**Hand-over after the visit: crop-spraying quadcopter drone**

The customer is a specialist maker of garden and field machinery who sells through dealers. Their growers have plots that are too steep, wet or small for a tractor. They want a battery-powered spraying quadcopter and expect to sell 300 a year. It is a middle-priced product: cost matters, but a crash or a dead season costs the dealer more.

What it must do:
- Carry 20 litres (20 kg) of spray mix and fly loaded for 9 minutes, drawing no more than 6 kW in a loaded hover.
- Have full thrust of at least 1.6 times the loaded weight, for gusts.
- Spray up to 3.5 litres a minute over a swath of at least 5 m.
- Follow a planned path at a set height over the crop, with a forward view for the pilot and lights for dusk.

Handling:
- Fold by hand, without tools, to fit a load bed of 2.0 x 1.0 m, under a cover 1.0 m high.
- Weigh at most 40 kg with its battery and an empty tank, as two people lift it.
- The tank comes off without tools for washing. Dealers change a motor or a blade with hand tools.

Surroundings:
- Rain, dust, pesticides, and washing down with a hose.
- It lands in stubble, so tank and spray gear stay at least 50 mm above flat ground.
- The spray heads must survive a 50 N sideways knock from a hand or the crop.

Given battery: dealers already stock packs and chargers. The pack is 51.8 V, 22 Ah, 8.5 kg, 298 mm wide, 112 mm deep and 195 mm high. It has a handle and a sprung catch on top, a blade connector in its front face and a guide groove in each side. It goes in from above.

Processes and suppliers are open.

---

**What 20 litres asks of the rotors**

I budget 28 kg for the aircraft with its pack, so 48 kg at take-off. Frames gain weight, so I size the drives for 52 kg: 52 x 9.81 / 4 is about 127 N per rotor in hover. The pack holds 51.8 x 22 = 1,140 Wh. Nine minutes at 6 kW take 900 Wh, or 79 % of it.

Rotor diameter settles the power. At 127 N, a 1,140 mm rotor needs about 0.9 kW in ideal air. I expect 6.1 N m at 1,950 rpm, which is 1.25 kW at the shaft, and about 6 kW from the pack for all four. Ideal power rises as diameter falls, so 900 mm rotors would need 6 x 1,140 / 900 = 7.6 kW. Rotors of 1,300 mm would save power, but with the same tip gap the folded aircraft grows to about 2.1 m and no longer fits the load bed. I take 1,140 mm at a spacing of 1,280 mm, which leaves 140 mm between tips.

Each rotor sits directly on a flat outrunner of 100 rpm/V. Its rated 7.8 N m stands against 6.1 N m in hover, and its 11 N m peak should give 230 N at 2,620 rpm. Neighbouring rotors turn opposite ways, so blades of both hands are needed.

**Where two heavy things go**

The pack and the liquid decide the balance. A pack on the deck would cover the electronics and stand 195 mm above them. I hang it behind the frame, its middle 251 mm aft: 8.5 x 9.81 x 0.251 = 21 N m tail-heavy. A plain tank under the middle would leave all of that to the rotors. A tank that is a U in plan, open to the rear, puts the liquid 78 mm ahead: 20 x 9.81 x 0.078 = 15 N m the other way. As it empties, the rotors make up 15 / 1.28 = 12 N per pair, or 6 N each.

**A frame that is also the electronics box**

Stacked carbon plates would be light, but would need separate walls to keep spray out. Four extruded 6061 rails, 20 x 65 mm with 2 mm walls, are structure and wall at once. Tongues on four corner blocks enter the rails, with six M4 screws at each joint. A 1 mm belly plate, a deck plate and a gasketed cover over the deck's hatch close the bay. Joints are bedded in sealant, arm cables leave through split seals, and a membrane vent evens out the pressure.

**Arms that fold past each other**

Front arms fold back and rear arms fold forward along the same side, so with upright pins they would meet. Each hinge pin leans 8 degrees, which takes front arms up and rear arms down. Where they cross beside the frame, their axes are about 94 mm apart in height. Rubber-lipped clips hold them.

At full thrust the split of the hinge sees 230 N x 0.582 m = 134 N m. Where the 45 x 41 mm carbon tube leaves its socket, that is about 118 N m / 2,780 mm³ = 42 N/mm². If the pin took the whole moment, each fork lug, 50 mm apart at their centres, would carry 2.7 kN. The fixed half is therefore 7075-T6, with plain bushes and four M5 screws on a 35 mm square.

An over-centre lever would lock faster, but it needs resetting as the joint wears. A ribbed sleeve with an M56x3 thread draws a 5 degree cone over the fixed half. Its 6 mm of travel in hand takes up 6 x tan 5° = 0.5 mm. Five turns free the arm.

**Spray without a boom**

A boom of nozzles would have to fold too, and fine nozzles clog. I put one spinning disc under each rear rotor, in its downwash. At 2 litres a minute and 8,500 rpm, the 82 mm rim throws liquid at 36 m/s, which takes 0.033 x 36² = 43 W. A sealed 60 W motor drives the disc directly. Each disc has its own 5 L/min diaphragm pump and flow meter. The 6 x 4 mm hose inside the arm loses about 0.4 bar, against the pump's 3.5 bar.

A 50 N knock at the disc, 0.25 m below the stalk's mount, gives 12.5 N m. In the 20 x 1 mm stalk that is 12.5 / 270 mm³ = 46 N/mm².

**A tank that leaves sideways**

Four draw latches hold the tank up against four posts under the frame, and saddles steady it on two stays of the landing gear. Tank, liquid and pumps weigh about 24 kg. In a 3 g landing, the two front latches alone would carry 350 N each, against 900 N rated. With latches open, hoses and plugs undone and the thumb-screwed stays out, the tank drops 16 mm and slides out through a leg loop.

**Making 300 a year**

- Rails, corner blocks, motor clamps and leg sockets are extruded to section, then drilled or milled. Their shapes stay constant along one axis.
- The frame's flat plates are cut from 5052 sheet, and the battery cradle is laser-cut and bent from it.
- The tank is rotomoulded HDPE with a 3 mm wall. That mould holds no inserts, so blind threaded bosses are spin-welded on and no fixing pierces the wet wall.
- Blades, at 2,400 a year in two hands, justify injection moulds. They are PA6-CF30, solid, and at most 5.8 mm thick so that they mould without voids.
- Nose cover, tray, lenses, clips, sleeves and caps are also moulded, with draft and even walls.
- Motor bells, bases, hinge sockets and nozzle parts are turned, then milled or drilled.

Motors come frameless, as stator and magnet ring. Controllers, pumps, flight controller, radio, camera and terrain radar are bought.

**Leads and hoses**

The pack slides onto a blade socket that feeds a power board. AWG10 leads run through each arm to a potted controller beside its motor: 29 A in hover, 33 A at 46 V. The heavy three-phase leads are therefore short. Pumps and sensors plug into sealed M8 sockets in the belly; three, four and five poles separate the 5 V, pack-voltage and 12 V units.

**Order of building and repair**

The frame goes together first, then nose, belly, arms, motors, nozzles, landing gear and tank. The hub board, covers and pack come last. A motor comes off with four screws from below and three plugs. A blade slides out sideways once its pivot bolt is out.

**Check against the brief**

- *20 litres:* the top mark is set for it; to be confirmed by filling.
- *9 minutes at 6 kW:* power missed on estimate, time to be tested. The 6 kW estimate is for 52 kg, and the parts with 20 kg of liquid come to about 53 kg, so hover takes 6 x (53 / 52)^1.5 = 6.2 kW. Frame, arms and landing gear must lose at least 1 kg between them, and the strength of whatever gets thinner has to be worked out again. That only just reaches 6 kW with the spray off. Two pumps and two disc motors add up to 4 x 60 = 240 W, so with the spray on about 2.4 kg must go. The power has to be measured in a loaded hover. The model below still lacks this saving, and it isn't released without it.
- *Thrust:* 4 x 230 / 520 = 1.8 on paper; to be tested. In moist glass-filled nylon I estimate blade flutter at about 2,850 rpm, close above the 2,620 rpm maximum. That is 9 % in hand where aircraft practice asks about 20 %, or 1.2 x 2,620 = 3,140 rpm, and a blade that breaks up can hit someone. Flutter speed goes with the root of the stiffness in twist, which therefore has to be (3,140 / 2,850)^2 = 1.21 times as high. So the blades are carbon-filled nylon, which is lighter but dearer. Moist, it is about twice as stiff in bending. If only half of that gain shows in twist, flutter comes at 2,850 x 1.5^0.5 = 3,490 rpm, 33 % above the maximum. That is an estimate, and a whirl test with moist blades comes before any flight.
- *3.5 L/min:* the estimate is 4 L/min; to be tested. *5 m swath:* to be tested.
- *Path, height, view, lights:* satellite receiver, radar, camera and lamp bar are fitted; path and height holding to be tested.
- *Folded size:* met, about 1.75 x 0.84 x 0.83 m against 2.0 x 1.0 x 1.0 m, with the blades trailing off the arm ends. No tools needed.
- *40 kg:* met on estimate. The parts add up to about 33 kg, over my 28 kg budget, and that excess costs thrust margin and flight time.
- *Tank off without tools:* met; latches, thumb screws, plugs and hose collets open by hand.
- *Motor and blade changes with hand tools:* met; hex keys are enough.
- *Wash-down and chemicals:* gaskets and wetted materials are chosen for it; to be tested, as are rain and dust.
- *50 mm over stubble:* met, 58 mm. The suction hoses are lowest and are exposed, so they need a guard, which isn't in the model yet.
- *50 N knock:* met in the stalk, at 46 N/mm² against about 240 N/mm² at yield; the disc motor's shaft and bearings are to be tested.
- *Given pack:* fits from above on nominal sizes, with 0.5 mm play at its guides; the bent cradle's tolerance has to be worked out against that.
- *Cost:* not costed; parts, moulds and labour have to be priced for 300 a year before release.

With four rotors, losing one drive brings the aircraft down. That stays open: the customer has yet to say whether he takes this risk of a crash or wants six or more rotors. It must never come down on people. The flight controller is therefore set to stop all rotors when the aircraft leans, turns or sinks against its commands for half a second. Limits that hold it below 6 m/s, within 6 m of the ground and inside a fence aren't in the model yet, and must be set before any flight. Down a 30 degree slope, a fall from 6 m takes 1.5 s and carries it 6 x 1.5 = 9 m, after 3 m in the half second before the stop. The fence is set back 30 m from paths and roads; the other 18 m are for the push of the rotors before they stop, and for sliding. People must stay at least as far outside the fence while it flies. Crop within 30 m of an open path or road therefore stays unsprayed, which can be much of a small plot. Whether growers can close their paths is another question for the customer. Only while the path is closed and kept clear may the fence go out to the plot's edge. Stop and fence are to be tested.

design.py (build123d, millimetres) builds the pieces and their assembly, and ends with product, the parts list, where each made piece names the folder of its shop programs. Its other words: bodies: what moves as one, the first standing still; joins: how the copies of a body hold; joints: a tree, each at 0 in the pose drawn; flexible: thin and springy; stops: copies that meet at the end of a range; order: each copy with the way it comes from, and how far; show: about six seconds of the product at work; tube: a soft hose that may be pinched shut; bends: pressed aside as the other moves; carries: the load of its use; yearly: how many are made in a year; spec: the ratings, loads, sizes and flows of such a product; drives: what moves each axis; tools: tool points with their payload; balances: it walks, flies, swims or balances; harnesses: wires and cables with their ends, holds and runs, cut to length. Part 1 of 4:

FILE: design.py
"""Agricultural spraying quadcopter, 20 litre class. The nose points to -y; the aircraft's left is +x."""

import math
from collections import defaultdict, namedtuple
from functools import cache

from build123d import *


# Layout
ROTOR_SPACING = 1280
REACH = ROTOR_SPACING / math.sqrt(2)
ARM_Z = 475
ROTOR_D = 1140

# Frame
FRAME = 188  # middle to the rails' outer faces
RAIL_W, RAIL_H, RAIL_WALL, RAIL_L = 20, 65, 2, 280
RAIL_MID = FRAME - RAIL_W / 2
STRIP_W, STRIP_T, SCREW_LINE = 9, 4.5, FRAME - 15  # the rails' top and bottom are thicker where they are tapped
FRAME_TOP, FRAME_BOTTOM = ARM_Z + RAIL_H / 2, ARM_Z - RAIL_H / 2
CORNER_R, CORNER_END, CORNER_W, CORNER_H = 269, 42, 64, 59
CORNER_END_WALL, CORNER_BORE = 8, 32
CORNER_RIB, HOSE_PORT, HOSE_PORT_D = (-13, 2), 20, 14
SEAL_LEADS, SEAL_LEADS_D, SEAL_COAX, SEAL_COAX_D = -5, 11, 9, 2  # the ways through a corner's seal
TONGUE_TIP, TONGUE_T, TONGUE_POCKET = 104, 6, 12
LID_T, FLOOR_T, SPLICE_T, BELLY_T, EDGE_BREAK = 3, 3, 2, 1, 0.3
LID_TOP = CORNER_H / 2 + LID_T
SPLICE_COLUMNS, SPLICE_ROWS, SPLICE_W = (110, 124), (-25, 0, 25), 28
SPLICE_MID = sum(SPLICE_COLUMNS) / 2
INNER_PORT, OUTER_PORT, PORT_Y = -23, 37, 26
ANTENNA_PCD, ANTENNA_HOLE = 32, 12
BUSHING_D, PANEL_HOLE, BREATHER_Y = 34, 8.2, -115
BELLY_SCREWS, COVER_SCREWS = 45, 85
BELLY_SOCKETS = {"J8": (85, 140), "J9": (-85, 140), "J10": (105, 60), "J11": (-105, 60), "J12": (-52, 140), "J13": (52, 140)}  # by the hub board's plugs
BOARD_POSTS = [(52, 0), (-52, 0), (0, 36), (0, -52)]
FLOW_X, FLOW_Y, FLOW_Z, FLOW_SCREWS = 110, -SCREW_LINE, 428, 17
BUFFER_Y = 85
HANDLE_X, HANDLE_Z, HANDLE_D, HANDLE_WALL = 161, 549, 18, 1.5
POST_T, POST_Y, POST_SCREWS = 8, (-70, 94), (480, 497)
HANDLE_L = POST_Y[1] - POST_Y[0] + POST_T
CLIP_T, CLIP_WALL, CLIP_RIB, CLIP_SCREWS = 18, 3, 2, (457, 477)
CLIP_MOUTH, LIP_D, LIP_OUT, LIP_GAP = 52, 12, 14, 43.6  # the slanting tube squeezes each rubber lip by 3.5 to pass
UPPER_CLIP_Y, LOWER_CLIP_Y, CLIP_LEAN = 72, -92, 5.5  # the mouth leans along the arm's way in

# Arms
TUBE_D, TUBE_BORE, TUBE_START = 45, 41, 8
SPLIT_R = CORNER_R + CORNER_END + 12
ROOT_T = SPLIT_R - CORNER_R - CORNER_END
PIVOT_X, PIVOT_Y, PIVOT_LEAN, FOLD = 5, 34, 8, 135  # the lean takes front arms up and rear arms down
PIN_D, PIN_L, PIN_THREAD, PIN_WASHER_T, BUSH_D = 8, 60, 11, 1.6, 10  # ISO 7379 8 x 60
ROOT_LUG_R, ROOT_LUG_IN, ROOT_LUG_OUT = 10, 20, PIN_L / 2 - 0.1  # the nut seats on the pin's shoulder, and leaves the fork free
ROOT_SCREWS, ROOT_SINK = [(y, z) for y in (-17.5, 17.5) for z in (-17.5, 17.5)], 5.5  # a screw stands beside each lug
HINGE_BORE = 38
BEAK_D, BEAK_BORE, BEAK_ARC, BEAK_CONE, BEAK_L, BEAK_TAPER = 66, 59.4, 150, 24, 40, 5  # the sleeve's cone wedges it
SOCKET_D, SOCKET_L, SOCKET_HEAD, SOCKET_BORE = 56.4, 70, 20, TUBE_D + 0.2
SOCKET_LUG_R, SOCKET_LUG_H, RIDGE_H, RIDGE_STEP = 9, 18.9, 44, 23.5
THREAD_D, THREAD_PITCH, THREAD_START, NECK_D = 56, 3, 44, 51.6  # M56x3
DOWEL_X = 14
TAKE_UP = 6  # the sleeve can go on so far, which takes up 0.5 mm of play, swelling and wear at the cone
SLEEVE_START, SLEEVE_L, SLEEVE_D, SLEEVE_RIBS, SLEEVE_TURNS = SOCKET_HEAD + TAKE_UP, 66, 76, 18, 5
SLEEVE_THREAD = (BEAK_L + TAKE_UP - SLEEVE_START, SOCKET_L + TAKE_UP + 0.5 - SLEEVE_START)
CORD, RING_GROOVE_D, RING_GROOVE_W, RING_GROOVE_END = 2, 48.3, 2.7, 60  # O-ring 45 x 2

# Drives: the motor's heights are from the clamp's deck
CLAMP_L, CLAMP_WALL, DECK_Z, DECK_T, DECK_W = 92, 2.5, 28, 4, 70
CLAMP_FOOT, CLAMP_SLOTS, CLAMP_SLOT_W, CLAMP_SLOT_H, CLAMP_SLOT_Z, PINCH_X, PINCH_Z = -42, 19, 5, 28, -2, 16, -31
CLAMP_SLIT, HOSE_X = 1.5, 31
CLAMP_POCKETS = (28, 39)  # holes for lightness in deck and foot
RIVET_D, RIVET_X, RIVET_GRIP = 3.2, 8, CLAMP_WALL + (TUBE_D - TUBE_BORE) / 2  # two rivets a side set the motor upright on the tube
TIP_BOARD, TIP_BOARD_Z = 33, 8
CLAMP_WAYS, LINER_D = (0, HOSE_X), 9  # for the nozzle's lead and hose
TUBE_L = math.ceil(REACH + CLAMP_L / 2 - SPLIT_R - TUBE_START)
MOTOR_SCREWS = [(x, y) for x in (-16, 16) for y in (-30, 30)]
MOTOR_D, BASE_D, BASE_T, STEM_D, STEM_TOP = 110, 78, 5, 34, 37.5
STATOR_D, STATOR_H, STATOR_Z, MAGNETS, MAGNET_W = 96, 26, 10, 28, 8.4
LEAD_GUARD, LEAD_Z, LEAD_PITCH, BULLET_WELL = -58, 4.3, 8, 16  # the phases pass under the ring in a guard, and plug into the controller
BEARING_BORE, BEARING_D, BEARING_W, BEARING_Z = 12, 28, 8, (6.5, 27.5)  # 6001
BEARING_SEAT, CIRCLIP_D, CIRCLIP_T, CIRCLIP_GROOVE = BEARING_D - 0.02, 29.4, 1.2, 1.3  # DIN 472 28
RING_BORE, RING_Z, BELL_Z, BELL_ROOF, BELL_TOP, BELL_BOSS = 106, 10, 40.5, 44.5, 47, 51.5
SHAFT_SEAT, SHAFT_HEAD = 14, 16
VENTS, VENT_D, VENT_R, VENT_Z, VENT_H, WINDOWS, WINDOW_D, WINDOW_R = 18, 16, 57.3, 41.3, 3, 8, 20, 37
HUB_H, HUB_PCD, HUB_POST_D, HUB_PLATE_T = 16.5, 28, 8, 3
BLADE_PIVOT, BLADE_BOLT, BLADE_ROOT_D, BLADE_ROOT_T, BLADE_HEEL, BLADE_FOLD = 37, 8, 36, 5.8, 17.3, 90
BLADE_BUSH_D = 14
BLADE_L = ROTOR_D / 2 - BLADE_PIVOT
BLADE_WASHER_T, WAVE_GAP, BLADE_SHOULDER = 0.5, 1.1, 14  # a curved washer, DIN 137 A, 0.5 thick and 1.6 high when free, under the root presses it up, as lift does
HUB_T = HUB_H - BLADE_ROOT_T - 2 * BLADE_WASHER_T - WAVE_GAP
# From the pivot: station, leading edge ahead of the axis, chord, thickness, pitch. Solid all through, and no thicker than moulds without voids, so the neck is wide
BLADE_ROWS = [(6, 16, 32, 5, 0), (30, 18, 37, 5.5, 2), (60, 20, 48, 5.8, 12), (100, 23, 65, 5.8, 18), (150, 28, 84, 5.8, 18), (205, 27, 77, 5.8, 15),
              (300, 22, 62, 5.8, 11), (420, 16, 44, 5.2, 8.5), (500, 11, 31, 3.6, 7), (BLADE_L, 5, 19, 2.4, 6.5)]
ESC_X, ESC_L, ESC_W, ESC_TOP, ESC_BOSS = -122, 110, 46, 52, -26
STRAP_L, STRAP_T, STRAP_EAR, STRAP_WINDOW, STRAP_WINDOW_Z = 56, 2, 17, 26, -4
STRAP_SCREWS = [(x, y) for x in (-20, 20) for y in (-30, 30)]

# Nozzles: heights from the arm's axis
SPOOL_D, SPOOL_H, SPOOL_SCREWS = 50, 20, [(x, y) for x in (-14.5, 14.5) for y in (-14.5, 14.5)]
STALK_D, STALK_WALL, STALK_TOP, STALK_L = 20, 1, -46, 208
NOZZLE_Z, NOZZLE_SEAL_T, NOZZLE_H, NOZZLE_LEDGE = -258, 3, 40, 31
NOZZLE_THREAD, NOZZLE_PITCH, NOZZLE_RELIEF = 32, 1.5, 2.4  # M32x1.5
DISC_MOTOR_D, DISC_MOTOR_H, DISC_MOTOR_SCREWS, NOZZLE_FLOOR = 28, 24, 8, 4
NOZZLE_DRAIN_D, NOZZLE_DRAIN_R = 4, 13  # water that comes down the stalk leaves beside the motor, onto the disc
DISC_D, DISC_Z, DISC_H, DISC_GROOVES, FEED_R = 82, -301, 17, 36, 26

# Landing gear: down is measured in the plane of the loop
LEG_D, LEG_WALL, LEG_BEND, LEG_SPLAY, LEG_RAKE = 25, 1.2, 75, 11.6, 62
LEG_END, LEG_SHOULDER, LEG_KNEE, LEG_DROP = 149, 296, 274, 414  # side shape
LEG_CLAMP, LEG_CLAMP_H, LEG_CLAMP_EAR = 48, 18, 8
LEG_X, LEG_Z = (CORNER_R + INNER_PORT) / math.sqrt(2), FRAME_BOTTOM - LEG_CLAMP_H
LEG_PIN_D, LEG_PIN_L, LEG_PINS, LEG_POCKETS = 6, 2 * LEG_CLAMP_H, (-8, 8), (-10, 0, 10)
STAY_D, STAY_WALL, STAY_GAP, STAY_SCREW = 16, 1, 14, 24  # two thumb screws free a stay, and the tank then leaves through the loop
LUG_T, LUG_L, LUG_H = 5, 34, 18
FOOT_D, FOOT_L, FOOT_MOUTH, FOOT_Y = 38, 45, 20, 294
SADDLE_W, SADDLE_H, SADDLE_L, SADDLE_SCREWS, SADDLE_Y = 54, 24, 20, 19, -45

# Tank
TANK_WALL, TANK_R = 3, 8
TANK_FRONT, TANK_REAR, TANK_HALF, TANK_TOP, TANK_FLOOR = -250, 140, 194, 372, 152
RECESS_HALF, RECESS_BACK, RECESS_TOP = 116, -191, 283
NOTCH_HALF, NOTCH_FRONT, SUMP_FRONT, SUMP_REAR = 123, -78, -183, -92  # the tank is a U in plan, which parts the liquid and keeps its weight ahead of the battery's
TANK_FACE = [(-238, TANK_FLOOR), (-247, 222), (TANK_FRONT, 280)]
WING_Y, WING_START, WING_TIP, WING_SLOPE = -15, 220, 302, 24
FILLER_X, NECK_H, FILLER_BORE, CAP_D = 258, 24, 56, 100
NECK_THREAD, NECK_PITCH, NECK_SPIGOT = 72, 3, 62  # M72x3
SUMP_Y, SUMP_Z, OUTLET_X = -138, 120, 56
PUMP_X, PUMP_Y, PUMP_Z = 58, -226, 166
PUMP_SCREWS = [(x, z) for x in (-24, 24) for z in (38, 86)]
LATCH_SCREWS = (280, 342)  # far apart, as the latch's pull stands off the soft wall
HOOK_T, HOOK_LIP, HOOK_PLAY = 3, 4, 0.5  # the hook's lip comes down behind its keeper
BOSS_D, BOSS_H = 12, 9
LEVEL_Z = 139  # in the sump, with 0.2 litres under it
TICK_X, TICKS, TICK_START, TICK_PITCH, TICK_DEPTH = -138, 10, 165, 21, 1.2  # the last is the rated 20 litres
SEAL_HOLE, SEAL_BORE, SEAL_FLANGE = 16, 12, 2  # top-hat grommets of outlets and level switch

# Covers
SHELL = 2.2
INSIDE_R, ROOT_R = 1.2, 0.6  # in mouldings: between walls, and at the roots of ribs and bosses
NOSE_Y, NOSE_RIM_Z, NOSE_SLOPE, GASKET_T, TRAY_FLOOR = -402, 481, 8, 2, 418
NOSE_PLAN = [(85, NOSE_Y), (99, -320), (93, -265)]
NOSE_BOW = [(22, -411), (62, -408)]
NOSE_EARS = [(93, -212), (124, -196), (124, -162), (86, -142)]
NOSE_ROOF = [(-414, 504, 84), (-300, 529, 78), (-165, 545, 86), (-135, 541, 86)]  # y, height, half width of the flat
NOSE_FALL, NOSE_BOSS_H = 19, 12  # the slope of the side facets
EAR_RIB = (90.8, 92.8)  # ribs carry the side walls on along the gasket where the ears leave it
NOSE_WELLS = [(x * 62, y, z) for x in (-1, 1) for y, z in ((-350, 503), (-268, 518))]  # all ahead of the tank, where a driver reaches them
TRAY_SCREWS = [(x, z) for x in (-78, 78) for z in (455, 480, 495)]
LAMP_Z, LAMP_W, LAMP_H, LAMP_DEPTH, LAMP_SCREWS, LAMPS, LAMP_PITCH = 437, 146, 26, 7.4, 64, 6, 20.5
CAMERA_Y, CAMERA_Z, CAMERA_W, BRACKET_T, BRACKET_W, BRACKET_SCREWS = -374, 380, 92, 1.5, 18, 30
TRAY_GROMMET_Y = -245
HOOD_T, HOOD_HALF, HOOD_FRONT, HOOD_REAR, HOOD_H = 1.7, 138, -150, 169, 45
HOOD_FOAM, HOOD_GAP = 3, 2  # its gasket, free and fitted
HOOD_RIM = 1.8  # the flange thins less in forming

# Battery bay
CRADLE_T, CRADLE_HALF, CRADLE_DEPTH, CRADLE_FLOOR, CRADLE_SIDE_TOP, CRADLE_LEDGE, CRADLE_SHELF = 3, 136, 119, 360, 465, 26, 50
GUIDE_Y, GUIDE_W, GUIDE_T, GUIDE_SCREWS, LEAD_IN, LEAD_IN_L, BAY_PLAY = 251, 30, 6, (385, 435), 5, 20, 0.5
CATCH_Z, CATCH_W, CATCH_STROKE, CATCH_TAB = 530, 24, 7, 26
RADAR_Y, RADAR_SCREWS = 232, 38
PLUG_SCREWS, PLUG_BLADES, PLUG_POSTS = 25, (-22, -14, -6, 6, 14, 22), 29
BATTERY_HALF, BATTERY_FRONT, BATTERY_REAR, BATTERY_TOP = 149, 195, 307, 558
POWER_BOARD, POWER_BOARD_T, HUB_BOARD, BOARD_T, LOW_POST, HIGH_POST, POST_THREAD = 136, 2, 120, 1.6, 10, 30, 8

POWER_Z = FRAME_BOTTOM + LOW_POST
HUB_Z = POWER_Z + POWER_BOARD_T + HIGH_POST
CONTROL_Y, CONTROL_Z, RADIO_X, RADIO_Y = -318, TRAY_FLOOR + SHELL + 3, -125, -15
TIE_R, TIE_H, HOSE_TIE_Y = 172, 14, -60
SQUEEZED = 1.7  # a 2 mm gasket as fitted

PITCH = {3: 0.5, 4: 0.7, 5: 0.8, 6: 1.0}
CLEAR = {3: 3.4, 4: 4.5, 5: 5.5, 6: 7}
CLINCH_HOLE, WASHER_T = 4.2, 0.8
X, Y, Z = Vector(1, 0, 0), Vector(0, 1, 0), Vector(0, 0, 1)
CUT, KEEP = Mode.SUBTRACT, Mode.INTERSECT
BOTH = (1, -1)
Bore = namedtuple("Bore", "at along d depth tapped blind", defaults=(False, False))


def sin(angle):
    return math.sin(math.radians(angle))


def cos(angle):
    return math.cos(math.radians(angle))


def tan(angle):
    return math.tan(math.radians(angle))


STAY_X = LEG_X + LEG_KNEE * sin(LEG_SPLAY)
STAY_Z = LEG_Z - LEG_KNEE * cos(LEG_SPLAY)
LEDGE_Z = STAY_Z + SADDLE_H - STAY_D / 2
KNEE_Y = LEG_SHOULDER + LEG_KNEE / tan(LEG_RAKE)
STAY_HALF = KNEE_Y - LEG_BEND * (1 / sin(LEG_RAKE) - 1)  # to the leg's centre line
PIVOT = Plane((PIVOT_X, PIVOT_Y, 0), x_dir=(cos(PIVOT_LEAN), 0, -sin(PIVOT_LEAN)), z_dir=(sin(PIVOT_LEAN), 0, cos(PIVOT_LEAN)))
NOSE_RIM = Plane((0, NOSE_Y, NOSE_RIM_Z), x_dir=X, z_dir=(0, -sin(NOSE_SLOPE), cos(NOSE_SLOPE)))
TRAY_TOP, TRAY_LIP, DRAFT = 515, 4, 1
LAMP_SEAT = Plane((0, NOSE_Y + TRAY_LIP + (TRAY_TOP - LAMP_Z) * tan(DRAFT), LAMP_Z), x_dir=X, z_dir=(0, -cos(DRAFT), -sin(DRAFT)))
FILLERS = [Plane((s * FILLER_X, WING_Y, TANK_TOP - (FILLER_X - WING_START) * tan(WING_SLOPE)), x_dir=Y, z_dir=(s * sin(WING_SLOPE), 0, cos(WING_SLOPE))) for s in BOTH]


# ---------------------------------------------------------------- sketches and features

def outline(points, r=0):
    """A closed polygon, its corners rounded by r."""
    turning = sum(a[0] * b[1] - a[1] * b[0] for a, b in zip(points, points[1:] + points[:1]))
    with BuildSketch() as s:
        Polygon(*(points if turning > 0 else points[::-1]), align=None)
        if r:
            fillet(s.vertices(), r)
    return s.sketch


def symmetric(half):
    return half + [(-u, v) for u, v in reversed(half)]


def circles(d, *centres):
    with BuildSketch() as s:
        with Locations(*(centres or [(0, 0)])):
            Circle(d / 2)
    return s.sketch


def span(u0, u1, v0, v1, r=0):
    return outline([(u0, v0), (u1, v0), (u1, v1), (u0, v1)], r)


def rectangle(w, h, r=0):
    return span(-w / 2, w / 2, -h / 2, h / 2, r)


def polar(r, count, start=0):
    return [(r * cos(start + 360 * k / count), r * sin(start + 360 * k / count)) for k in range(count)]


def hexagon(flats):
    return outline(polar(flats / 2 / cos(30), 6))


def inset(sketch, by, kind=Kind.INTERSECTION):
    return Sketch([Face(f.outer_wire().offset_2d(-by, kind=kind)) for f in sketch.faces()]) if by else sketch


def softened(sketch, r, where=lambda corner: True):
    face = sketch.face()
    return face.fillet_2d(r, [v for v in face.vertices() if where(v)])


def edge_normals(part):
    normals = defaultdict(list)
    for face in part.faces():
        for edge in face.edges():
            normals[edge].append(face.normal_at(edge @ 0.5))
    return [(edge, n[0], n[-1]) for edge, n in normals.items()]


def creases(part):
    """The edges where two faces meet at an angle."""
    return [edge for edge, a, b in edge_normals(part) if a.dot(b) < 0.999]


def sharp_edges(part, inside=False):
    """The inside or the outside edges where faces turn by more than 45 degrees."""
    return ShapeList(edge for edge, a, b in edge_normals(part) if a.dot(b) < cos(45) and part.is_inside(edge @ 0.5 + (a - b) * 0.05) == inside)


def pad(plane, sketch, start, end, mode=Mode.ADD):
    return extrude(plane.offset(start) * sketch, end - start, dir=plane.z_dir, mode=mode)


def pad_x(sketch, start, end, mode=Mode.ADD):
    """The sketch lies in y, z."""
    return pad(Plane.YZ, sketch, start, end, mode)


def pad_y(sketch, start, end, mode=Mode.ADD):
    """The sketch lies in x, z."""
    return pad(Plane.XZ, sketch, -end, -start, mode)


def pad_z(sketch, start, end, mode=Mode.ADD):
    return pad(Plane.XY, sketch, start, end, mode)


def drafted(sketch, start, end, angle=DRAFT, mode=Mode.ADD):
    """A pad along z that narrows from start to end."""
    bodies = [Solid.extrude(Pos(0, 0, start) * face, Z * (end - start)) for face in sketch.faces()]
    neutral = Plane((0, 0, start), z_dir=Z * (end - start))
    add([body.draft([f for f in body.faces() if abs(f.normal_at().Z) < 0.5], neutral, angle) for body in bodies], mode=mode)


def turned(profile, mode=Mode.ADD):
    """A profile of (radius, z) revolved about z."""
    return revolve(Plane.XZ * outline(profile), Axis.Z, mode=mode)


def drill(bores):
    """Holes; a blind thread has three pitches of core hole under it."""
    tools = []
    for b in bores:
        mouth = Plane(b.at, z_dir=b.along)
        tools.append(Solid.make_cylinder(b.d / 2, b.depth, mouth))
        if b.blind:
            tools.append(Solid.make_cylinder((b.d - PITCH[b.d]) / 2, 3 * PITCH[b.d], mouth.offset(b.depth)))
    add(tools, mode=CUT)


def thread_bore(d, pitch, mouth, end, threaded):
    """Two points of a profile: a thread, or the drafted bore that is moulded for it to be cut in."""
    return [(d / 2, mouth), (d / 2, end)] if threaded else [((d - pitch) / 2 - 0.2, mouth), ((d - pitch) / 2 - 0.2 - abs(end - mouth) * tan(0.6), end)]


def make_plate(sketch, thickness):
    with BuildPart() as p:
        pad_z(sketch, 0, thickness)
    return p.part


def make_ring(d, bore, height):
    return make_plate(circles(d) - circles(bore), height)


def make_round(profile):
    with BuildPart() as p:
        turned(profile)
    return p.part


def make_mirrored(piece, plane):
    with BuildPart() as p:
        mirror(piece, plane)
    return p.part


# ---------------------------------------------------------------- frame

def diagonal(x, y):
    """A point of the frame's plan as the corner block has it: out along the arm, and across."""
    return (x + y) / math.sqrt(2) - CORNER_R, (y - x) / math.sqrt(2)


def about_arm(half):
    return half + [(a, -t) for a, t in reversed(half)]


def corner_plan(tongues):
    end, skin = RAIL_L / 2, FRAME - RAIL_WALL
    tongue = [(end, skin), (TONGUE_TIP + 1, skin), (TONGUE_TIP, skin - 1), (TONGUE_TIP, skin - TONGUE_T), (end - 2, skin - TONGUE_T), (end, skin - TONGUE_T - 2)]
    points = [(FRAME - CORNER_W / math.sqrt(2), FRAME), (end, FRAME), *(tongue if tongues else []), (end, FRAME - RAIL_W)]
    return outline(about_arm([(CORNER_END, CORNER_W / 2), *(diagonal(*q) for q in points)]))


def corner_section():
    side = CORNER_W / 2 - 3
    room = [(CORNER_END - CORNER_END_WALL, side), *[(INNER_PORT + a, t) for a, t in ((5.5, side), (5.5, 23.5), (2.5, 20.5), (-2.5, 20.5), (-5.5, 23.5), (-5.5, side), (-13, side), (-25, 17))]]
    return corner_plan(True) + span(*CORNER_RIB, -CORNER_W / 2 - 1.2, CORNER_W / 2 + 1.2, 1) - outline(about_arm(room), 1.5)


CORNER_ROOT_HOLES = [Bore((CORNER_END, y, z), -X, 5, CORNER_END_WALL, True) for y, z in ROOT_SCREWS]
CORNER_HOLES = [*[Bore((a, s * PORT_Y, up * CORNER_H / 2), Z * -up, d, depth, True, True)
                  for a, up, d, depth in ((OUTER_PORT, 1, 4, 11), (OUTER_PORT, -1, 4, 11), (INNER_PORT, 1, 4, 11), (INNER_PORT, -1, 5, 16)) for s in BOTH],
                *[Bore((a, s * t, z), Vector(-1, -s, 0).normalized(), 4, TONGUE_T, True)
                  for a, t in (diagonal(u, FRAME - RAIL_WALL) for u in SPLICE_COLUMNS) for s in BOTH for z in SPLICE_ROWS],
                *[Bore((a, s * t, k * SPLICE_ROWS[-1] / 2), Vector(-1, -s, 0).normalized(), TONGUE_POCKET, TONGUE_T)
                  for a, t in [diagonal(SPLICE_MID, FRAME - RAIL_WALL)] for s in BOTH for k in BOTH]]


def make_corner_block():
    with BuildPart() as p:
        pad_z(corner_section(), -CORNER_H / 2, CORNER_H / 2)
        pad_x(circles(CORNER_BORE), -60, CORNER_END, CUT)
        drill(CORNER_ROOT_HOLES + CORNER_HOLES)
    return p.part


def corner_plate(inner_screw):
    return corner_plan(False) - circles(CLEAR[4], *[(OUTER_PORT, s * PORT_Y) for s in BOTH]) - circles(CLEAR[inner_screw], *[(INNER_PORT, s * PORT_Y) for s in BOTH])


LID_HOLES = [Bore((x, y, LID_T), -Z, 3, LID_T, True) for x, y in polar(ANTENNA_PCD / 2, 3)]


def lid_plan():
    return corner_plate(4) - circles(ANTENNA_HOLE)


def make_corner_lid():
    with BuildPart() as p:
        pad_z(lid_plan(), 0, LID_T)
        drill(LID_HOLES)
    return p.part


def make_corner_floor():
    lap = outline(about_arm([(CORNER_INSIDE, 19), (CORNER_INSIDE - 13, 8)]))  # over the belly plate
    return make_plate(corner_plate(5) + lap - circles(HOSE_PORT_D, (HOSE_PORT, 0)) - circles(5, (26, 20)), FLOOR_T)  # hose port and drain


CORNER_INSIDE = diagonal(RAIL_L / 2, FRAME - RAIL_W)[0]


def make_corner_seal():
    """A split grommet that shuts the electronics bay off from the corner block and the arm; z points out along the arm, and x up."""
    r, wall = CORNER_BORE / 2 + 0.9, INNER_PORT - 25 - CORNER_INSIDE
    with BuildPart() as p:
        turned([(0, -2), (r + 2, -2), (r + 2, 0), (r, 0), (r, wall + 0.2), (r + 0.3, wall + 0.2), (r - 1.5, wall + 2), (0, wall + 2)])
        pad_z(circles(SEAL_LEADS_D, (SEAL_LEADS, 0)) + circles(SEAL_COAX_D, (SEAL_COAX, 0)), -2, wall + 2, CUT)
    return p.part


def across(places):
    """Screw holes in the outer wall, each behind a hole in the inner wall that passes head and key."""
    return [Bore((u, s * RAIL_W / 2, z - ARM_Z), Y * -s, d, RAIL_WALL) for u, z in places for s, d in ((1, CLEAR[4]), (-1, 9))]


def edge_thread(u, up, d):
    return Bore((u, SCREW_LINE - RAIL_MID, up * RAIL_H / 2), Z * -up, d, STRIP_T, True)


# A rail lies along x with its outer face toward +y. The right rail's x is the aircraft's y.
RAIL_HOLES = [*[Bore((s * u, RAIL_W / 2, z), -Y, CLEAR[4], RAIL_WALL) for s in BOTH for u in SPLICE_COLUMNS for z in SPLICE_ROWS],
              *[edge_thread(s * u, up, 3) for s in BOTH for u, up in ((COVER_SCREWS, 1), (BELLY_SCREWS, -1))]]
RIGHT_RAIL_HOLES = [*RAIL_HOLES, *[edge_thread(s * BUFFER_Y, -1, 4) for s in BOTH], *across((y, z) for y in POST_Y for z in POST_SCREWS),
                    *across((y, z) for y in (UPPER_CLIP_Y, LOWER_CLIP_Y) for z in CLIP_SCREWS)]
LEFT_RAIL_HOLES = [b._replace(at=(-b.at[0], *b.at[1:])) for b in RIGHT_RAIL_HOLES]
REAR_MEMBER_HOLES = [*RAIL_HOLES, *across((s * PLUG_SCREWS, ARM_Z) for s in BOTH)]
FRONT_MEMBER_HOLES = [*RAIL_HOLES, *across(TRAY_SCREWS),
                      *[edge_thread(s * FLOW_X + k * FLOW_SCREWS, -1, 3) for s in BOTH for k in BOTH]]


def rail_section():
    w, h, step, low = RAIL_W / 2 - RAIL_WALL, RAIL_H / 2 - RAIL_WALL, STRIP_W - RAIL_W / 2, RAIL_H / 2 - STRIP_T
    return rectangle(RAIL_W, RAIL_H, 1) - outline(about_arm([(w, h), (step, h), (step, low), (-w, low)]))


def make_rail(holes, cable_way=False):
    with BuildPart() as p:
        pad_x(rail_section(), -RAIL_L / 2, RAIL_L / 2)
        if cable_way:
            pad_y(circles(BUSHING_D), -RAIL_W, RAIL_W, CUT)
        drill(holes)
    return p.part


def make_left_rail():
    return make_rail(LEFT_RAIL_HOLES)


def make_right_rail():
    return make_rail(RIGHT_RAIL_HOLES)


def make_front_member():
    return make_rail(FRONT_MEMBER_HOLES, True)


def make_rear_member():
    return make_rail(REAR_MEMBER_HOLES, True)


def splice_holes():
    return circles(CLEAR[4], *[(u - SPLICE_MID, z) for u in SPLICE_COLUMNS for z in SPLICE_ROWS])


def make_splice_plate():
    return make_plate(rectangle(SPLICE_W, RAIL_H - 1, 3) - splice_holes(), SPLICE_T)


KEEPER_SLOT = 430


def make_latch_keeper():
    slot = KEEPER_SLOT - ARM_Z
    return make_plate(span(-SPLICE_W / 2, SPLICE_W / 2, slot - 8, (RAIL_H - 1) / 2, 3) - splice_holes() - span(-8, 8, slot, slot + 9, 1), SPLICE_T)


BELLY_SCREW_PLACES = [q for s in BOTH for k in BOTH for q in ((s * SCREW_LINE, k * BELLY_SCREWS), (k * BELLY_SCREWS, s * SCREW_LINE))]


def make_belly_plate():  # bedded, like the deck plate and the frame's joints, in a non-setting sealant
    edge, clamp = FRAME - 2, LEG_X - LEG_CLAMP / 2 - 1.2
    corner = [(edge, clamp), (clamp, clamp), (clamp, edge)]
    plan = outline(symmetric([(x, -y) for x, y in reversed(corner)] + corner), 1.5)
    plan -= circles(CLEAR[3], *BELLY_SCREW_PLACES, *BOARD_POSTS, *[(s * FLOW_X + k * FLOW_SCREWS, FLOW_Y) for s in BOTH for k in BOTH])
    plan -= circles(CLEAR[4], *[(s * SCREW_LINE, k * BUFFER_Y) for s in BOTH for k in BOTH])
    return make_plate(plan - circles(PANEL_HOLE, *BELLY_SOCKETS.values(), (0, BREATHER_Y)), BELLY_T)


POST_HOLES = [Bore((FRAME - HANDLE_X, z - HANDLE_Z, POST_T / 2), X, 4, 14, True) for z in POST_SCREWS]


def post_plan():
    foot = FRAME - HANDLE_X
    limb = outline([(foot, -77), (foot + 14, -77), (foot + 14, -10), (5, 12), (-5, -11), (foot, -28)], 2)
    return limb + circles(HANDLE_D + 9) - circles(HANDLE_D + 0.2)


def make_handle_post():
    with BuildPart() as p:
        pad_z(post_plan(), 0, POST_T)
        drill(POST_HOLES)
    return p.part


def make_handle_bar():
    return make_ring(HANDLE_D, HANDLE_D - 2 * HANDLE_WALL, HANDLE_L)


def hinge_place(heading, rear):
    """The split of an arm's hinge. Rear hinges are the front ones upside down."""
    return Pos(0, 0, ARM_Z) * Rot(0, 0, heading) * Pos(SPLIT_R, 0, 0) * Rot(180 * rear, 0, 0)


def stowed(y, rear):
    """Where a folded left arm crosses the plane at y: out from the rail, and up from the arms' level."""
    folded = hinge_place(45 if rear else -45, rear) * PIVOT.location * Rot(0, 0, FOLD) * PIVOT.location.inverse()
    a, b = folded.position, (folded * Pos(1, 0, 0)).position
    q = a + (b - a) * ((y - a.Y) / (b.Y - a.Y))
    return q.X - FRAME, q.Z - ARM_Z


CLIP_HOLES = [Bore((0, z - ARM_Z, 0), X, CLEAR[4], CLIP_WALL + 1) for z in CLIP_SCREWS]


def clip_jaw(rear):
    return Pos(*stowed(LOWER_CLIP_Y if rear else UPPER_CLIP_Y, rear)) * Rot(0, 0, CLIP_LEAN if rear else -CLIP_LEAN)


def lip_places(rear):
    return [tuple((clip_jaw(rear) * Pos(LIP_OUT, s * (LIP_GAP + LIP_D) / 2)).position)[:2] for s in BOTH]


def make_clip(rear, spine, ribs):
    """A bracket with a C, ribbed on both faces so that it fits either side. The tube crosses on a slant, so the C is taller than wide."""
    jaw, h = clip_jaw(rear), CLIP_T / 2
    mouth = lambda more: jaw * (rectangle(TUBE_D + 1.1 + 2 * more, CLIP_MOUTH + 2 * more, TUBE_D / 2 - 1 + more) + span(0, 60, -CLIP_MOUTH / 2 - more, CLIP_MOUTH / 2 + more))
    plan = outline(spine, 2) - mouth(0) - circles(LIP_D + 0.1, *lip_places(rear)) - jaw * span(LIP_OUT - 5.7, LIP_OUT + 5.7, -LIP_GAP / 2 - 6, LIP_GAP / 2 + 6)
    pockets = (inset(outline(spine), CLIP_WALL) & span(CLIP_WALL, 200, -200, 200)) - mouth(CLIP_WALL) - circles(LIP_D + 2 * CLIP_WALL, *lip_places(rear))
    pockets -= [Pos(x, y) * Rot(0, 0, turn) * rectangle(length, CLIP_RIB) for x, y, turn, length in ribs]
    pockets -= [Pos(0, z - ARM_Z) * span(0, 13, -6, 6) for z in CLIP_SCREWS]
    pockets = Sketch([softened(f, 0.8, lambda v: all(e.length > 4 for e in f.edges() if v in e.vertices())) for f in pockets.faces() if f.area > 25])
    with BuildPart() as p:
        for s in BOTH:
            drafted(plan, 0, s * h, 0.6)
        for s in BOTH:
            drafted(pockets, s * h, s * CLIP_WALL / 2, 0.6, CUT)
        for z in CLIP_SCREWS:  # a trap for the nut and its washer
            for s in BOTH:
                drafted(Pos(CLIP_WALL, z - ARM_Z) * (span(0, 1.4, -4.8, 4.8) + span(0, 7.8, -3.7, 3.7)), s * h, 0, 0.6, CUT)
        pad_z(span(-20, 0, -100, 100), -h, h, CUT)
        drill(CLIP_HOLES)
    return p.part


@cache
def make_upper_clip():
    spine = [(-5, -30), (20, -30), (58, 3), (82, 27), (126, 26), (131, 100), (82, 100), (30, 48), (-5, 24)]
    return make_clip(False, spine, [(30, 0, 90, 200), (56, 0, 90, 200), (60, 34, 28, 68)])


@cache
def make_lower_clip():
    spine = [(-5, 14), (-5, -32), (30, -42), (60, -84), (82, -104.5), (132.5, -104.5), (127, -31), (62, -28), (20, 14)]
    return make_clip(True, spine, [(30, 0, 90, 200), (56, 0, 90, 200), (58, -42, -35, 68)])


def make_clip_lip():
    return make_plate(circles(LIP_D), CLIP_T)


CRADLE_HOLES = [Bore((s * RADAR_SCREWS, RADAR_Y - FRAME, 0), Z, CLINCH_HOLE, CRADLE_T) for s in BOTH]
CRADLE_SHELF_L, CRADLE_LEDGE_START = 70, 14


def cradle_wall_holes():
    level = ARM_Z - CRADLE_FLOOR
    screws = circles(CLEAR[4], *[(s * u, level + z) for s in BOTH for u in SPLICE_COLUMNS for z in SPLICE_ROWS], (PLUG_SCREWS, level), (-PLUG_SCREWS, level))
    windows = [span(s * 15, s * 112, 20, 72, 10) for s in BOTH] + [span(s * 38, s * 98, level - 22, level + 20, 8) for s in BOTH]
    return screws + circles(BUSHING_D, (0, level)) + windows + Pos(0, CATCH_Z - CRADLE_FLOOR) * span(-CATCH_W / 2 - 1.5, CATCH_W / 2 + 1.5, -14, 0, 0.5)


def cradle_side_holes(u):
    return circles(CLEAR[4], *[(u, z - CRADLE_FLOOR) for z in GUIDE_SCREWS]) + span(u + math.copysign(20, u), u + math.copysign(47, u), 22, 92, 8)


def catch_tab():
    return span(-CATCH_TAB, CATCH_TAB, FRAME_TOP - CRADLE_FLOOR - 10, CATCH_Z - CRADLE_FLOOR + 7, 4)


def make_battery_cradle():
    t, half, top, side = CRADLE_T, CRADLE_HALF, FRAME_TOP - CRADLE_FLOOR, CRADLE_SIDE_TOP - CRADLE_FLOOR
    channel = span(-half, half, 0, 300, 2 * t) - span(t - half, half - t, t, 310, t)
    with BuildPart() as p:
        pad_z(channel & span(-half, half, 0, CRADLE_DEPTH), 2 * t, side)
        pad_y(span(2 * t - half, half - 2 * t, side, top) - [span(s * (half - 3 * t), s * half, side, side + t) for s in BOTH] + catch_tab(), 0, t)
        pad_y((channel & span(-half, half, 0, 2 * t)) - rectangle(2 * (half - CRADLE_LEDGE), 20), CRADLE_LEDGE_START, CRADLE_DEPTH)
        pad_x((Pos(half, 0) * channel) & span(0, CRADLE_SHELF_L, 0, 2 * t), -CRADLE_SHELF, CRADLE_SHELF)
        pad_y(cradle_wall_holes(), 0, t, CUT)
        pad_x(cradle_side_holes(GUIDE_Y - FRAME), -half, half, CUT)
        drill(CRADLE_HOLES)
    return p.part


GUIDE_HOLES = [Bore((0, z - CRADLE_FLOOR, GUIDE_T), -Z, 4, GUIDE_T, True) for z in GUIDE_SCREWS]
GUIDE_TOP = CRADLE_SIDE_TOP - CRADLE_FLOOR


def guide_plan():
    w = GUIDE_W / 2
    return outline(symmetric([(w, 10), (w, GUIDE_TOP - LEAD_IN_L), (w - LEAD_IN, GUIDE_TOP)]), 1)


def make_battery_guide():
    with BuildPart() as p:
        pad_z(guide_plan(), 0, GUIDE_T)
        pad_x(outline([(GUIDE_TOP - LEAD_IN_L, 0), (GUIDE_TOP, 0), (GUIDE_TOP, LEAD_IN)]), -GUIDE_W, GUIDE_W, CUT)
        drill(GUIDE_HOLES)
    return p.part


# ---------------------------------------------------------------- landing gear

LEG_CLAMP_SCREW = PORT_Y / math.sqrt(2)


def leg_socket_section():
    """A collar; it is slit toward +x afterwards."""
    w = LEG_CLAMP / 2
    return circles(LEG_D + 4.8) + span(-w, w, -LEG_CLAMP_EAR, LEG_CLAMP_H, 1.5) + span(-6.5, 6.5, -LEG_CLAMP_H, 0, 1.5) - circles(LEG_D + 0.06)


# Either diagonal takes the screws, so that it fits all corners. Two pins right through it keep the leg from splaying.
LEG_SOCKET_HOLES = [*[Bore((s * LEG_CLAMP_SCREW, k * LEG_CLAMP_SCREW, LEG_CLAMP_H), -Z, CLEAR[5], LEG_CLAMP_H + LEG_CLAMP_EAR) for s in BOTH for k in BOTH],
                    *[Bore((0, y, LEG_CLAMP_H), -Z, LEG_PIN_D, LEG_PIN_L) for y in LEG_PINS],
                    *[Bore((s * LEG_CLAMP_SCREW, y, LEG_CLAMP_H), -Z, 8, LEG_CLAMP_H + LEG_CLAMP_EAR) for s in BOTH for y in LEG_POCKETS]]
LEG_UP = Vector(sin(LEG_SPLAY), 0, cos(LEG_SPLAY))
LEG_HOLES = [Bore(tuple(Y * (s * LEG_X + y) + LEG_UP * LEG_D / 2), -LEG_UP, LEG_PIN_D, LEG_D) for s in BOTH for y in LEG_PINS]


def make_leg_socket():
    with BuildPart() as p:
        pad_y(leg_socket_section() - span(0, LEG_CLAMP, -CLAMP_SLIT / 2, CLAMP_SLIT / 2), -LEG_CLAMP / 2, LEG_CLAMP / 2)
        drill(LEG_SOCKET_HOLES)
    return p.part


def leg_corners():
    half = [(LEG_END, 0), (LEG_SHOULDER, 0), (KNEE_Y, -LEG_KNEE), (KNEE_Y - (LEG_DROP - LEG_KNEE) / tan(LEG_RAKE), -LEG_DROP)]
    return [Vector(0, y, z) for y, z in symmetric(half)]


def make_bent_tube(corners, radius, d, bore):
    start, second = Vector(corners[0]), Vector(corners[1])
    with BuildPart() as p:
        with BuildLine() as path:
            FilletPolyline(*corners, radius=radius)
        sweep(Plane(start, z_dir=second - start) * (circles(d) - circles(bore)), path.wire())
    return p.part


def make_landing_frame():
    tube = make_bent_tube(leg_corners(), LEG_BEND, LEG_D, LEG_D - 2 * LEG_WALL)
    with BuildPart() as p:
        add(tube)
        drill(LEG_HOLES)
    return p.part


def make_leg_pin():  # the pin is slit along its length
    r = LEG_PIN_D / 2 + 0.02
    return make_round([(1.8, 0), (r - 0.4, 0), (r, 1), (r, LEG_PIN_L - 1), (r - 0.4, LEG_PIN_L), (1.8, LEG_PIN_L)])


STAY_END = STAY_HALF - LEG_D / 2  # the inside of the knees
STAY_TIP = STAY_END - STAY_GAP
STAY_HOLES = [Bore((s * (STAY_END - STAY_SCREW), STAY_D / 2, 0), -Y, CLEAR[5], STAY_D) for s in BOTH]
LUG_HOLES = [Bore((-STAY_SCREW, 0, LUG_T), -Z, 5, LUG_T, True)]


def lug_plan():
    r = LEG_BEND - LEG_D / 2
    return circles(2 * r, (-r, 0)) & span(-LUG_L, 10, -LUG_H / 2, LUG_H / 2, 4)


def make_stay_lug():
    with BuildPart() as p:
        pad_z(lug_plan(), 0, LUG_T)
        drill(LUG_HOLES)
    return p.part


def make_thumb_screw():
    return make_round([(0, -18), (2, -18), (2.5, -17.4), (2.5, 0), (5, 0), (5, 2), (9.5, 2), (10, 2.5), (10, 5.5), (9.5, 6), (0, 6)])


def stay_slot(s):
    return span(s * (STAY_END - LUG_L - 4), s * STAY_END, -LUG_T / 2 - 0.05, LUG_T / 2 + 0.05, 2.2)


def make_stay():
    with BuildPart() as p:
        pad_x(circles(STAY_D) - circles(STAY_D - 2 * STAY_WALL), -STAY_TIP, STAY_TIP)
        for s in BOTH:
            pad_z(stay_slot(s), -STAY_D, STAY_D, CUT)
        drill(STAY_HOLES)
    return p.part


def foot_section():
    return softened(circles(FOOT_D) - circles(LEG_D) - span(-FOOT_MOUTH / 2, FOOT_MOUTH / 2, 0, FOOT_D), 1)


def make_foot():
    with BuildPart() as p:
        pad_y(foot_section(), -FOOT_L / 2, FOOT_L / 2)
    return p.part


SADDLE_HOLES = [Bore((s * SADDLE_SCREWS, 0, -SADDLE_H), Z, CLEAR[4], SADDLE_H - BOSS_H) for s in BOTH]


def saddle_section():
    r = STAY_D / 2
    seat = Pos(0, r - SADDLE_H) * (circles(STAY_D) + outline(symmetric([(r * cos(20), r * sin(20)), (r / cos(20) + r * tan(20), -r)])))
    top = SADDLE_SCREWS - BOSS_D / 2 - 2
    return outline(symmetric([(SADDLE_W / 2, -SADDLE_H), (SADDLE_W / 2, -BOSS_H), (top, -BOSS_H), (top, 0)]), 2) - seat


def make_tank_saddle():
    with BuildPart() as p:
        pad_y(saddle_section(), -SADDLE_L / 2, SADDLE_L / 2)
        drill(SADDLE_HOLES)
    return p.part


# ---------------------------------------------------------------- arms

def beak_radius(x):
    return BEAK_D / 2 - (x - BEAK_CONE) * tan(BEAK_TAPER)


def beak_sector():
    return outline([(0, 0), *about_arm([(-BEAK_D * cos(BEAK_ARC / 2), BEAK_D * sin(BEAK_ARC / 2)), (-BEAK_D, BEAK_D)])])


@cache
def make_hinge_root_left():
    r, half = ROOT_LUG_R, CORNER_W / 2
    with BuildPart() as p:
        revolve(outline([(0, BEAK_BORE / 2), (BEAK_L, BEAK_BORE / 2), (BEAK_L, beak_radius(BEAK_L)), (BEAK_CONE, BEAK_D / 2), (0, BEAK_D / 2)]), Axis.X)
        pad_x(beak_sector(), 0, BEAK_L, KEEP)
        pad_x(softened(span(-half - 1.5, PIVOT_Y - r, -half, half), 6, lambda v: v.X < 0), -ROOT_T, 0)
        for start in (ROOT_LUG_IN, -ROOT_LUG_OUT):
            pad(PIVOT, circles(2 * r) + span(-25, 0, -r, r) - circles(BUSH_D), start, start + ROOT_LUG_OUT - ROOT_LUG_IN)
        pad_x(rectangle(120, 2 * half), -ROOT_T, BEAK_L, KEEP)
        pad_x(circles(HINGE_BORE) + circles(CLEAR[5], *ROOT_SCREWS), -ROOT_T, 0, CUT)
        pad_x(circles(9.5, *ROOT_SCREWS), -ROOT_SINK, 0, CUT)
    return p.part


def socket_section(ridge=PIVOT_Y + SOCKET_LUG_R):
    return circles(SOCKET_D) + span(0, ridge, -RIDGE_H / 2, RIDGE_H / 2) - circles(HINGE_BORE)


SOCKET_HOLES = [Bore((DOWEL_X, 0, s * SOCKET_D / 2), Z * -s, 4, 6, True) for s in BOTH]


@cache
def make_hinge_socket_left():
    r, crest, neck, bore = SOCKET_LUG_R, THREAD_D / 2, NECK_D / 2, SOCKET_BORE / 2
    with BuildPart() as p:
        pad(PIVOT, span(0, 25, -12, r) + span(-12, 0, -12, 0), -SOCKET_LUG_H, SOCKET_LUG_H)
        pad_x(rectangle(120, 120), 0, SOCKET_HEAD, KEEP)
        pad(PIVOT, circles(2 * r), -SOCKET_LUG_H, SOCKET_LUG_H)
        pad_x(socket_section(RIDGE_STEP), 0, SOCKET_HEAD)
        revolve(outline([(SOCKET_HEAD, 0), (SOCKET_HEAD, neck), (THREAD_START, neck), (THREAD_START, crest), (SOCKET_L - 2.5, crest), (SOCKET_L, crest - 2.5), (SOCKET_L, 0)]), Axis.X)
        revolve(outline([(TUBE_START, 0), (TUBE_START, bore), (SOCKET_L - 0.5, bore), (SOCKET_L, bore + 0.5), (SOCKET_L, 0)]), Axis.X, mode=CUT)
        pad(PIVOT, circles(PIN_D), -30, 30, CUT)
        drill(SOCKET_HOLES)
    return p.part


def make_hinge_root_right():
    return make_mirrored(make_hinge_root_left(), Plane.XZ)


def make_hinge_socket_right():
    return make_mirrored(make_hinge_socket_left(), Plane.XZ)


def sleeve_bore(threaded):
    start, end = SLEEVE_THREAD
    cone = [(beak_radius(SLEEVE_START + z) - (0 if threaded else 0.4), z) for z in (0, start)]  # turned in one chucking with the thread
    return [*cone, *thread_bore(THREAD_D, THREAD_PITCH, start, end, threaded), (TUBE_D / 2 + 0.7, end), (TUBE_D / 2 + 0.4, SLEEVE_L)]


def make_lock_sleeve(threaded=True):
    r = SLEEVE_D / 2
    with BuildPart() as p:
        drafted(Sketch([Rot(0, 0, 360 * k / SLEEVE_RIBS) * span(22, r, -2.1, 2.1).face() for k in range(SLEEVE_RIBS)]), 0, SLEEVE_L)
        turned([(0, 0), (r + 1, 0), (r + 1, 47), (26.3, SLEEVE_L - 1), (0, SLEEVE_L - 1)], KEEP)
        turned([(0, 0), (36.2, 0), (34.7, 20.5), (31.4, 23.5), (31.1, 51.5), (26.5, 54), (26.1, SLEEVE_L), (0, SLEEVE_L)])
        turned([(0, 0), *sleeve_bore(threaded), (0, SLEEVE_L)], CUT)
        if threaded:
            pad_z(circles(RING_GROOVE_D), RING_GROOVE_END - RING_GROOVE_W, RING_GROOVE_END, CUT)
    return p.part


def make_arm_tube():
    motor = REACH - SPLIT_R - TUBE_START
    with BuildPart() as p:
        pad_x(circles(TUBE_D) - circles(TUBE_BORE), 0, TUBE_L)
        chamfer(p.edges().filter_by(GeomType.CIRCLE), 0.6)
        pad_z(circles(4.1, (DOWEL_X - TUBE_START, 0)), -TUBE_D, TUBE_D, CUT)
        pad_y(circles(RIVET_D, *[(motor + k * RIVET_X, 0) for k in BOTH]), -TUBE_D, TUBE_D, CUT)
        pad_z(circles(24, (motor + ESC_X + ESC_BOSS, 0)), 0, TUBE_D, CUT)
        pad_z(circles(LINER_D + 2, *[(motor + x, 0) for x in CLAMP_WAYS]), -TUBE_D, 0, CUT)
    return p.part

def clamp_section(bore=TUBE_D):
    """Extruded shut; it is bored and slit afterwards."""
    deck = span(-DECK_W / 2, DECK_W / 2, DECK_Z - DECK_T, DECK_Z, 1)
    webs = [outline([(s * 17.5, 16), (s * 20, 13), (s * 24, DECK_Z - 2), (s * 21, DECK_Z - 2)]) for s in BOTH]
    jaws = outline(symmetric([(5.5, -20), (5.5, CLAMP_FOOT + 5), (19, CLAMP_FOOT + 5), (19, CLAMP_FOOT)]), 1)
    return circles(TUBE_D + 2 * CLAMP_WALL) + deck + webs + jaws + span(-13, 13, 20, DECK_Z - 1) - circles(bore)


CLAMP_HOLES = [*[Bore((x, y, DECK_Z), -Z, CLEAR[4], DECK_T) for x, y in MOTOR_SCREWS], *[Bore((x, y, CLAMP_FOOT), Z, 3, 5, True) for x, y in SPOOL_SCREWS],
               *[Bore((s * PINCH_X, 5.5, PINCH_Z), -Y, CLEAR[4], 11) for s in BOTH],
               *[Bore((k * RIVET_X, s * (TUBE_D / 2 + CLAMP_WALL), 0), Y * -s, RIVET_D, CLAMP_WALL + 0.5) for s in BOTH for k in BOTH],
               *[Bore((k * x, s * y, z), along, 9, t) for y, z, along, t in ((29, DECK_Z, -Z, DECK_T), (12.5, CLAMP_FOOT, Z, 5)) for x in CLAMP_POCKETS for s in BOTH for k in BOTH]]


def clamp_slot():
    return rectangle(CLAMP_SLOT_W, CLAMP_SLOT_H, 2.2)


def make_motor_clamp():
    with BuildPart() as p:
        pad_x(clamp_section() - span(-CLAMP_SLIT / 2, CLAMP_SLIT / 2, CLAMP_FOOT, 0), -CLAMP_L / 2, CLAMP_L / 2)
        for s in BOTH:
            pad_y(Pos(s * CLAMP_SLOTS, CLAMP_SLOT_Z) * clamp_slot(), -30, 30, CUT)
        pad_z(circles(LINER_D, *[(x, 0) for x in CLAMP_WAYS]), CLAMP_FOOT, 0, CUT)
        drill(CLAMP_HOLES)
    return p.part


def make_rivet():  # drawn before its tail is pulled into a bulge inside the tube
    r = RIVET_D / 2
    return make_round([(0, -RIVET_GRIP - 3.5), (r, -RIVET_GRIP - 3.5), (r, 0), (3, 0), (2.6, 0.7), (0.8, 1), (0.8, -2), (0, -2)])


def make_liner():
    r = LINER_D / 2 + 0.1
    return make_round([(r - 0.5, -1.5), (r + 1.5, -1.5), (r + 1.5, 0), (r, 0), (r, 21), (r - 0.9, 21), (r - 0.9, -1)])


def end_cap_room():
    return [(0, -10), (18.5, -10), (18.3, 0), (18, TIP_BOARD_Z), (12, TIP_BOARD_Z), (11.5, 17), (0, 17)]


def make_end_cap():
    """The lens of the position lamp, along z out of the tube; the fin hangs toward -y."""
    flange, fin, step, top, barrel = 2.5, 9, 10.3, 19.3, 40.6
    plan = circles(50) + outline(symmetric([(12.5, 0), (12.5, -34), (7, -42)])) + span(-16, 16, 0, 31)
    ribbed = circles(barrel) + outline(symmetric([(8, -14), (11.5, -20), (11.5, -33.6), (6.4, -41)]), 2) + [Rot(0, 0, 60 * k) * span(19, 24.2, -1.2, 1.2) for k in range(6)]
    with BuildPart() as pocket:
        drafted(softened(outline(symmetric([(9.6, -15), (9.6, -33), (5.4, -39)])) - circles(barrel - 0.6), 1.5), step, flange)
        fillet(pocket.edges().group_by(Axis.Z)[0], INSIDE_R)
    with BuildPart() as p:
        drafted(softened(plan, 2.5, lambda v: abs(v.Y) > 1), 0, flange)
        drafted(softened(ribbed, ROOT_R, lambda v: v.Y > -30), flange, step + 1, 2)
        fillet(sharp_edges(p.part, inside=True), ROOT_R)
        turned([(0, top), (45, top), (45, fin), (23, fin), (19.5, step), (0, step)], CUT)
        turned([(0, -10), (20.2, -10), (20.4, 0), (14.4, step), (13.8, 18), (12.5, top), (0, top)])
        fillet(sharp_edges(p.part, inside=True).group_by(Axis.Z)[0], ROOT_R)  # it lies in the chamfer of the tube's bore
        add(pocket.part, mode=CUT)
        turned(end_cap_room(), CUT)
        fillet(sharp_edges(p.part, inside=True), INSIDE_R)
    return p.part


def strap_section():
    r = TUBE_D / 2
    band = circles(TUBE_D + 2 * STRAP_T) + span(-r - STRAP_T, r + STRAP_T, 0, STRAP_EAR) + span(-35, 35, STRAP_EAR - 3, STRAP_EAR, 1)
    return band - circles(TUBE_D) - span(-r, r, 0, 40)


STRAP_HOLES = [Bore((x, y, STRAP_EAR), -Z, CLEAR[3], 3) for x, y in STRAP_SCREWS]


def make_controller_strap():
    with BuildPart() as p:
        pad_x(strap_section(), -STRAP_L / 2, STRAP_L / 2)
        pad_y(circles(STRAP_WINDOW, (0, STRAP_WINDOW_Z)), -30, 30, CUT)
        drill(STRAP_HOLES)
    return p.part


# ---------------------------------------------------------------- motors and rotors

BASE_OUTSIDE = [(STEM_D / 2 - 0.5, STEM_TOP), (STEM_D / 2, STEM_TOP - 0.5), (STEM_D / 2, STATOR_Z), (19.5, STATOR_Z), (19.5, BASE_T), (BASE_D / 2 - 0.5, BASE_T), (BASE_D / 2, BASE_T - 0.5), (BASE_D / 2, 0)]
LOWER_SEAT = BEARING_D + 0.02  # the upper bearing slides through it to its own seat, and the lower one is bonded in it
BASE_INSIDE = [(BEARING_D / 2 + 0.6, 0), (LOWER_SEAT / 2, 0.6), (LOWER_SEAT / 2, BEARING_Z[1] - 1), (BEARING_SEAT / 2, BEARING_Z[1]), (BEARING_SEAT / 2, BEARING_Z[1] + BEARING_W),
               (12, BEARING_Z[1] + BEARING_W), (12, STEM_TOP)]
BASE_HOLES = [Bore((x, y, 0), Z, 4, BASE_T, True) for x, y in MOTOR_SCREWS] + [Bore((s * 29 * cos(a), 29 * sin(a), 0), Z, 13, BASE_T) for s in BOTH for a in (-32, 0, 32)]


def make_motor_base():
    with BuildPart() as p:
        turned(BASE_OUTSIDE + BASE_INSIDE)
        pad_z(circles(CIRCLIP_D), BEARING_Z[0] - CIRCLIP_GROOVE, BEARING_Z[0], CUT)
        drill(BASE_HOLES)
    return p.part


# The magnet ring is pressed on an unbroken spigot, whose fingers stand between the magnets and key it
BELL_SPIGOT, BELL_ROOM, RING_GRIP, FINGER_L, FINGER_GAP = STATOR_Z + STATOR_H + 0.2, 50.5, 0.08, 3, MAGNET_W + 0.2
BELL_FOOT = BELL_SPIGOT - FINGER_L
BELL_CROWN = [(20, BELL_BOSS), (24, BELL_TOP), (MOTOR_D / 2 - 1.5, BELL_TOP), (MOTOR_D / 2, BELL_TOP - 1.5), (MOTOR_D / 2, BELL_Z)]
BELL_SKIRT = [(RING_BORE / 2 - 0.3, BELL_FOOT), ((RING_BORE + RING_GRIP) / 2, BELL_FOOT + 1), ((RING_BORE + RING_GRIP) / 2, BELL_Z)]
BELL_INSIDE = [(BELL_ROOM, BELL_FOOT), (BELL_ROOM, BELL_ROOF), (SHAFT_SEAT / 2, BELL_ROOF), (SHAFT_SEAT / 2, BELL_BOSS - 0.6), (SHAFT_SEAT / 2 + 0.6, BELL_BOSS)]
BELL_HOLES = [Bore((x, y, BELL_ROOF), Z, 4, BELL_BOSS - BELL_ROOF, True) for x, y in polar(HUB_PCD / 2, 4)]


def make_motor_bell():
    with BuildPart() as p:
        turned(BELL_CROWN + BELL_SKIRT[::-1] + BELL_INSIDE)
        pad_z(Sketch([Rot(0, 0, 360 * k / MAGNETS) * span(48, 58, -FINGER_GAP / 2, FINGER_GAP / 2).face() for k in range(MAGNETS)]), BELL_FOOT, BELL_SPIGOT, CUT)
        pad_z(circles(VENT_D, *polar(VENT_R, VENTS)), VENT_Z, VENT_Z + VENT_H, CUT)
        pad_z(circles(WINDOW_D, *polar(WINDOW_R, WINDOWS, 22.5)), BELL_ROOF, BELL_TOP, CUT)
        drill(BELL_HOLES)
    return p.part


SHAFT_END, SHAFT_SHOULDER, SHAFT_TOP = BEARING_Z[0] + 0.3, BEARING_Z[1] + BEARING_W, BELL_BOSS + 7.5
JOURNAL = BEARING_BORE - 0.02  # it slides into both inner rings, which the screw under it clamps
SHAFT_PROFILE = [(5.5, SHAFT_END), (JOURNAL / 2, SHAFT_END + 0.8), (JOURNAL / 2, SHAFT_SHOULDER), (SHAFT_SEAT / 2 - 0.2, SHAFT_SHOULDER), (SHAFT_SEAT / 2 + 0.02, SHAFT_SHOULDER + 0.8),
                 (SHAFT_SEAT / 2 + 0.02, BELL_BOSS), (SHAFT_HEAD / 2 - 0.02, BELL_BOSS), (SHAFT_HEAD / 2 - 0.02, SHAFT_TOP - 0.5), (SHAFT_HEAD / 2 - 0.52, SHAFT_TOP)]
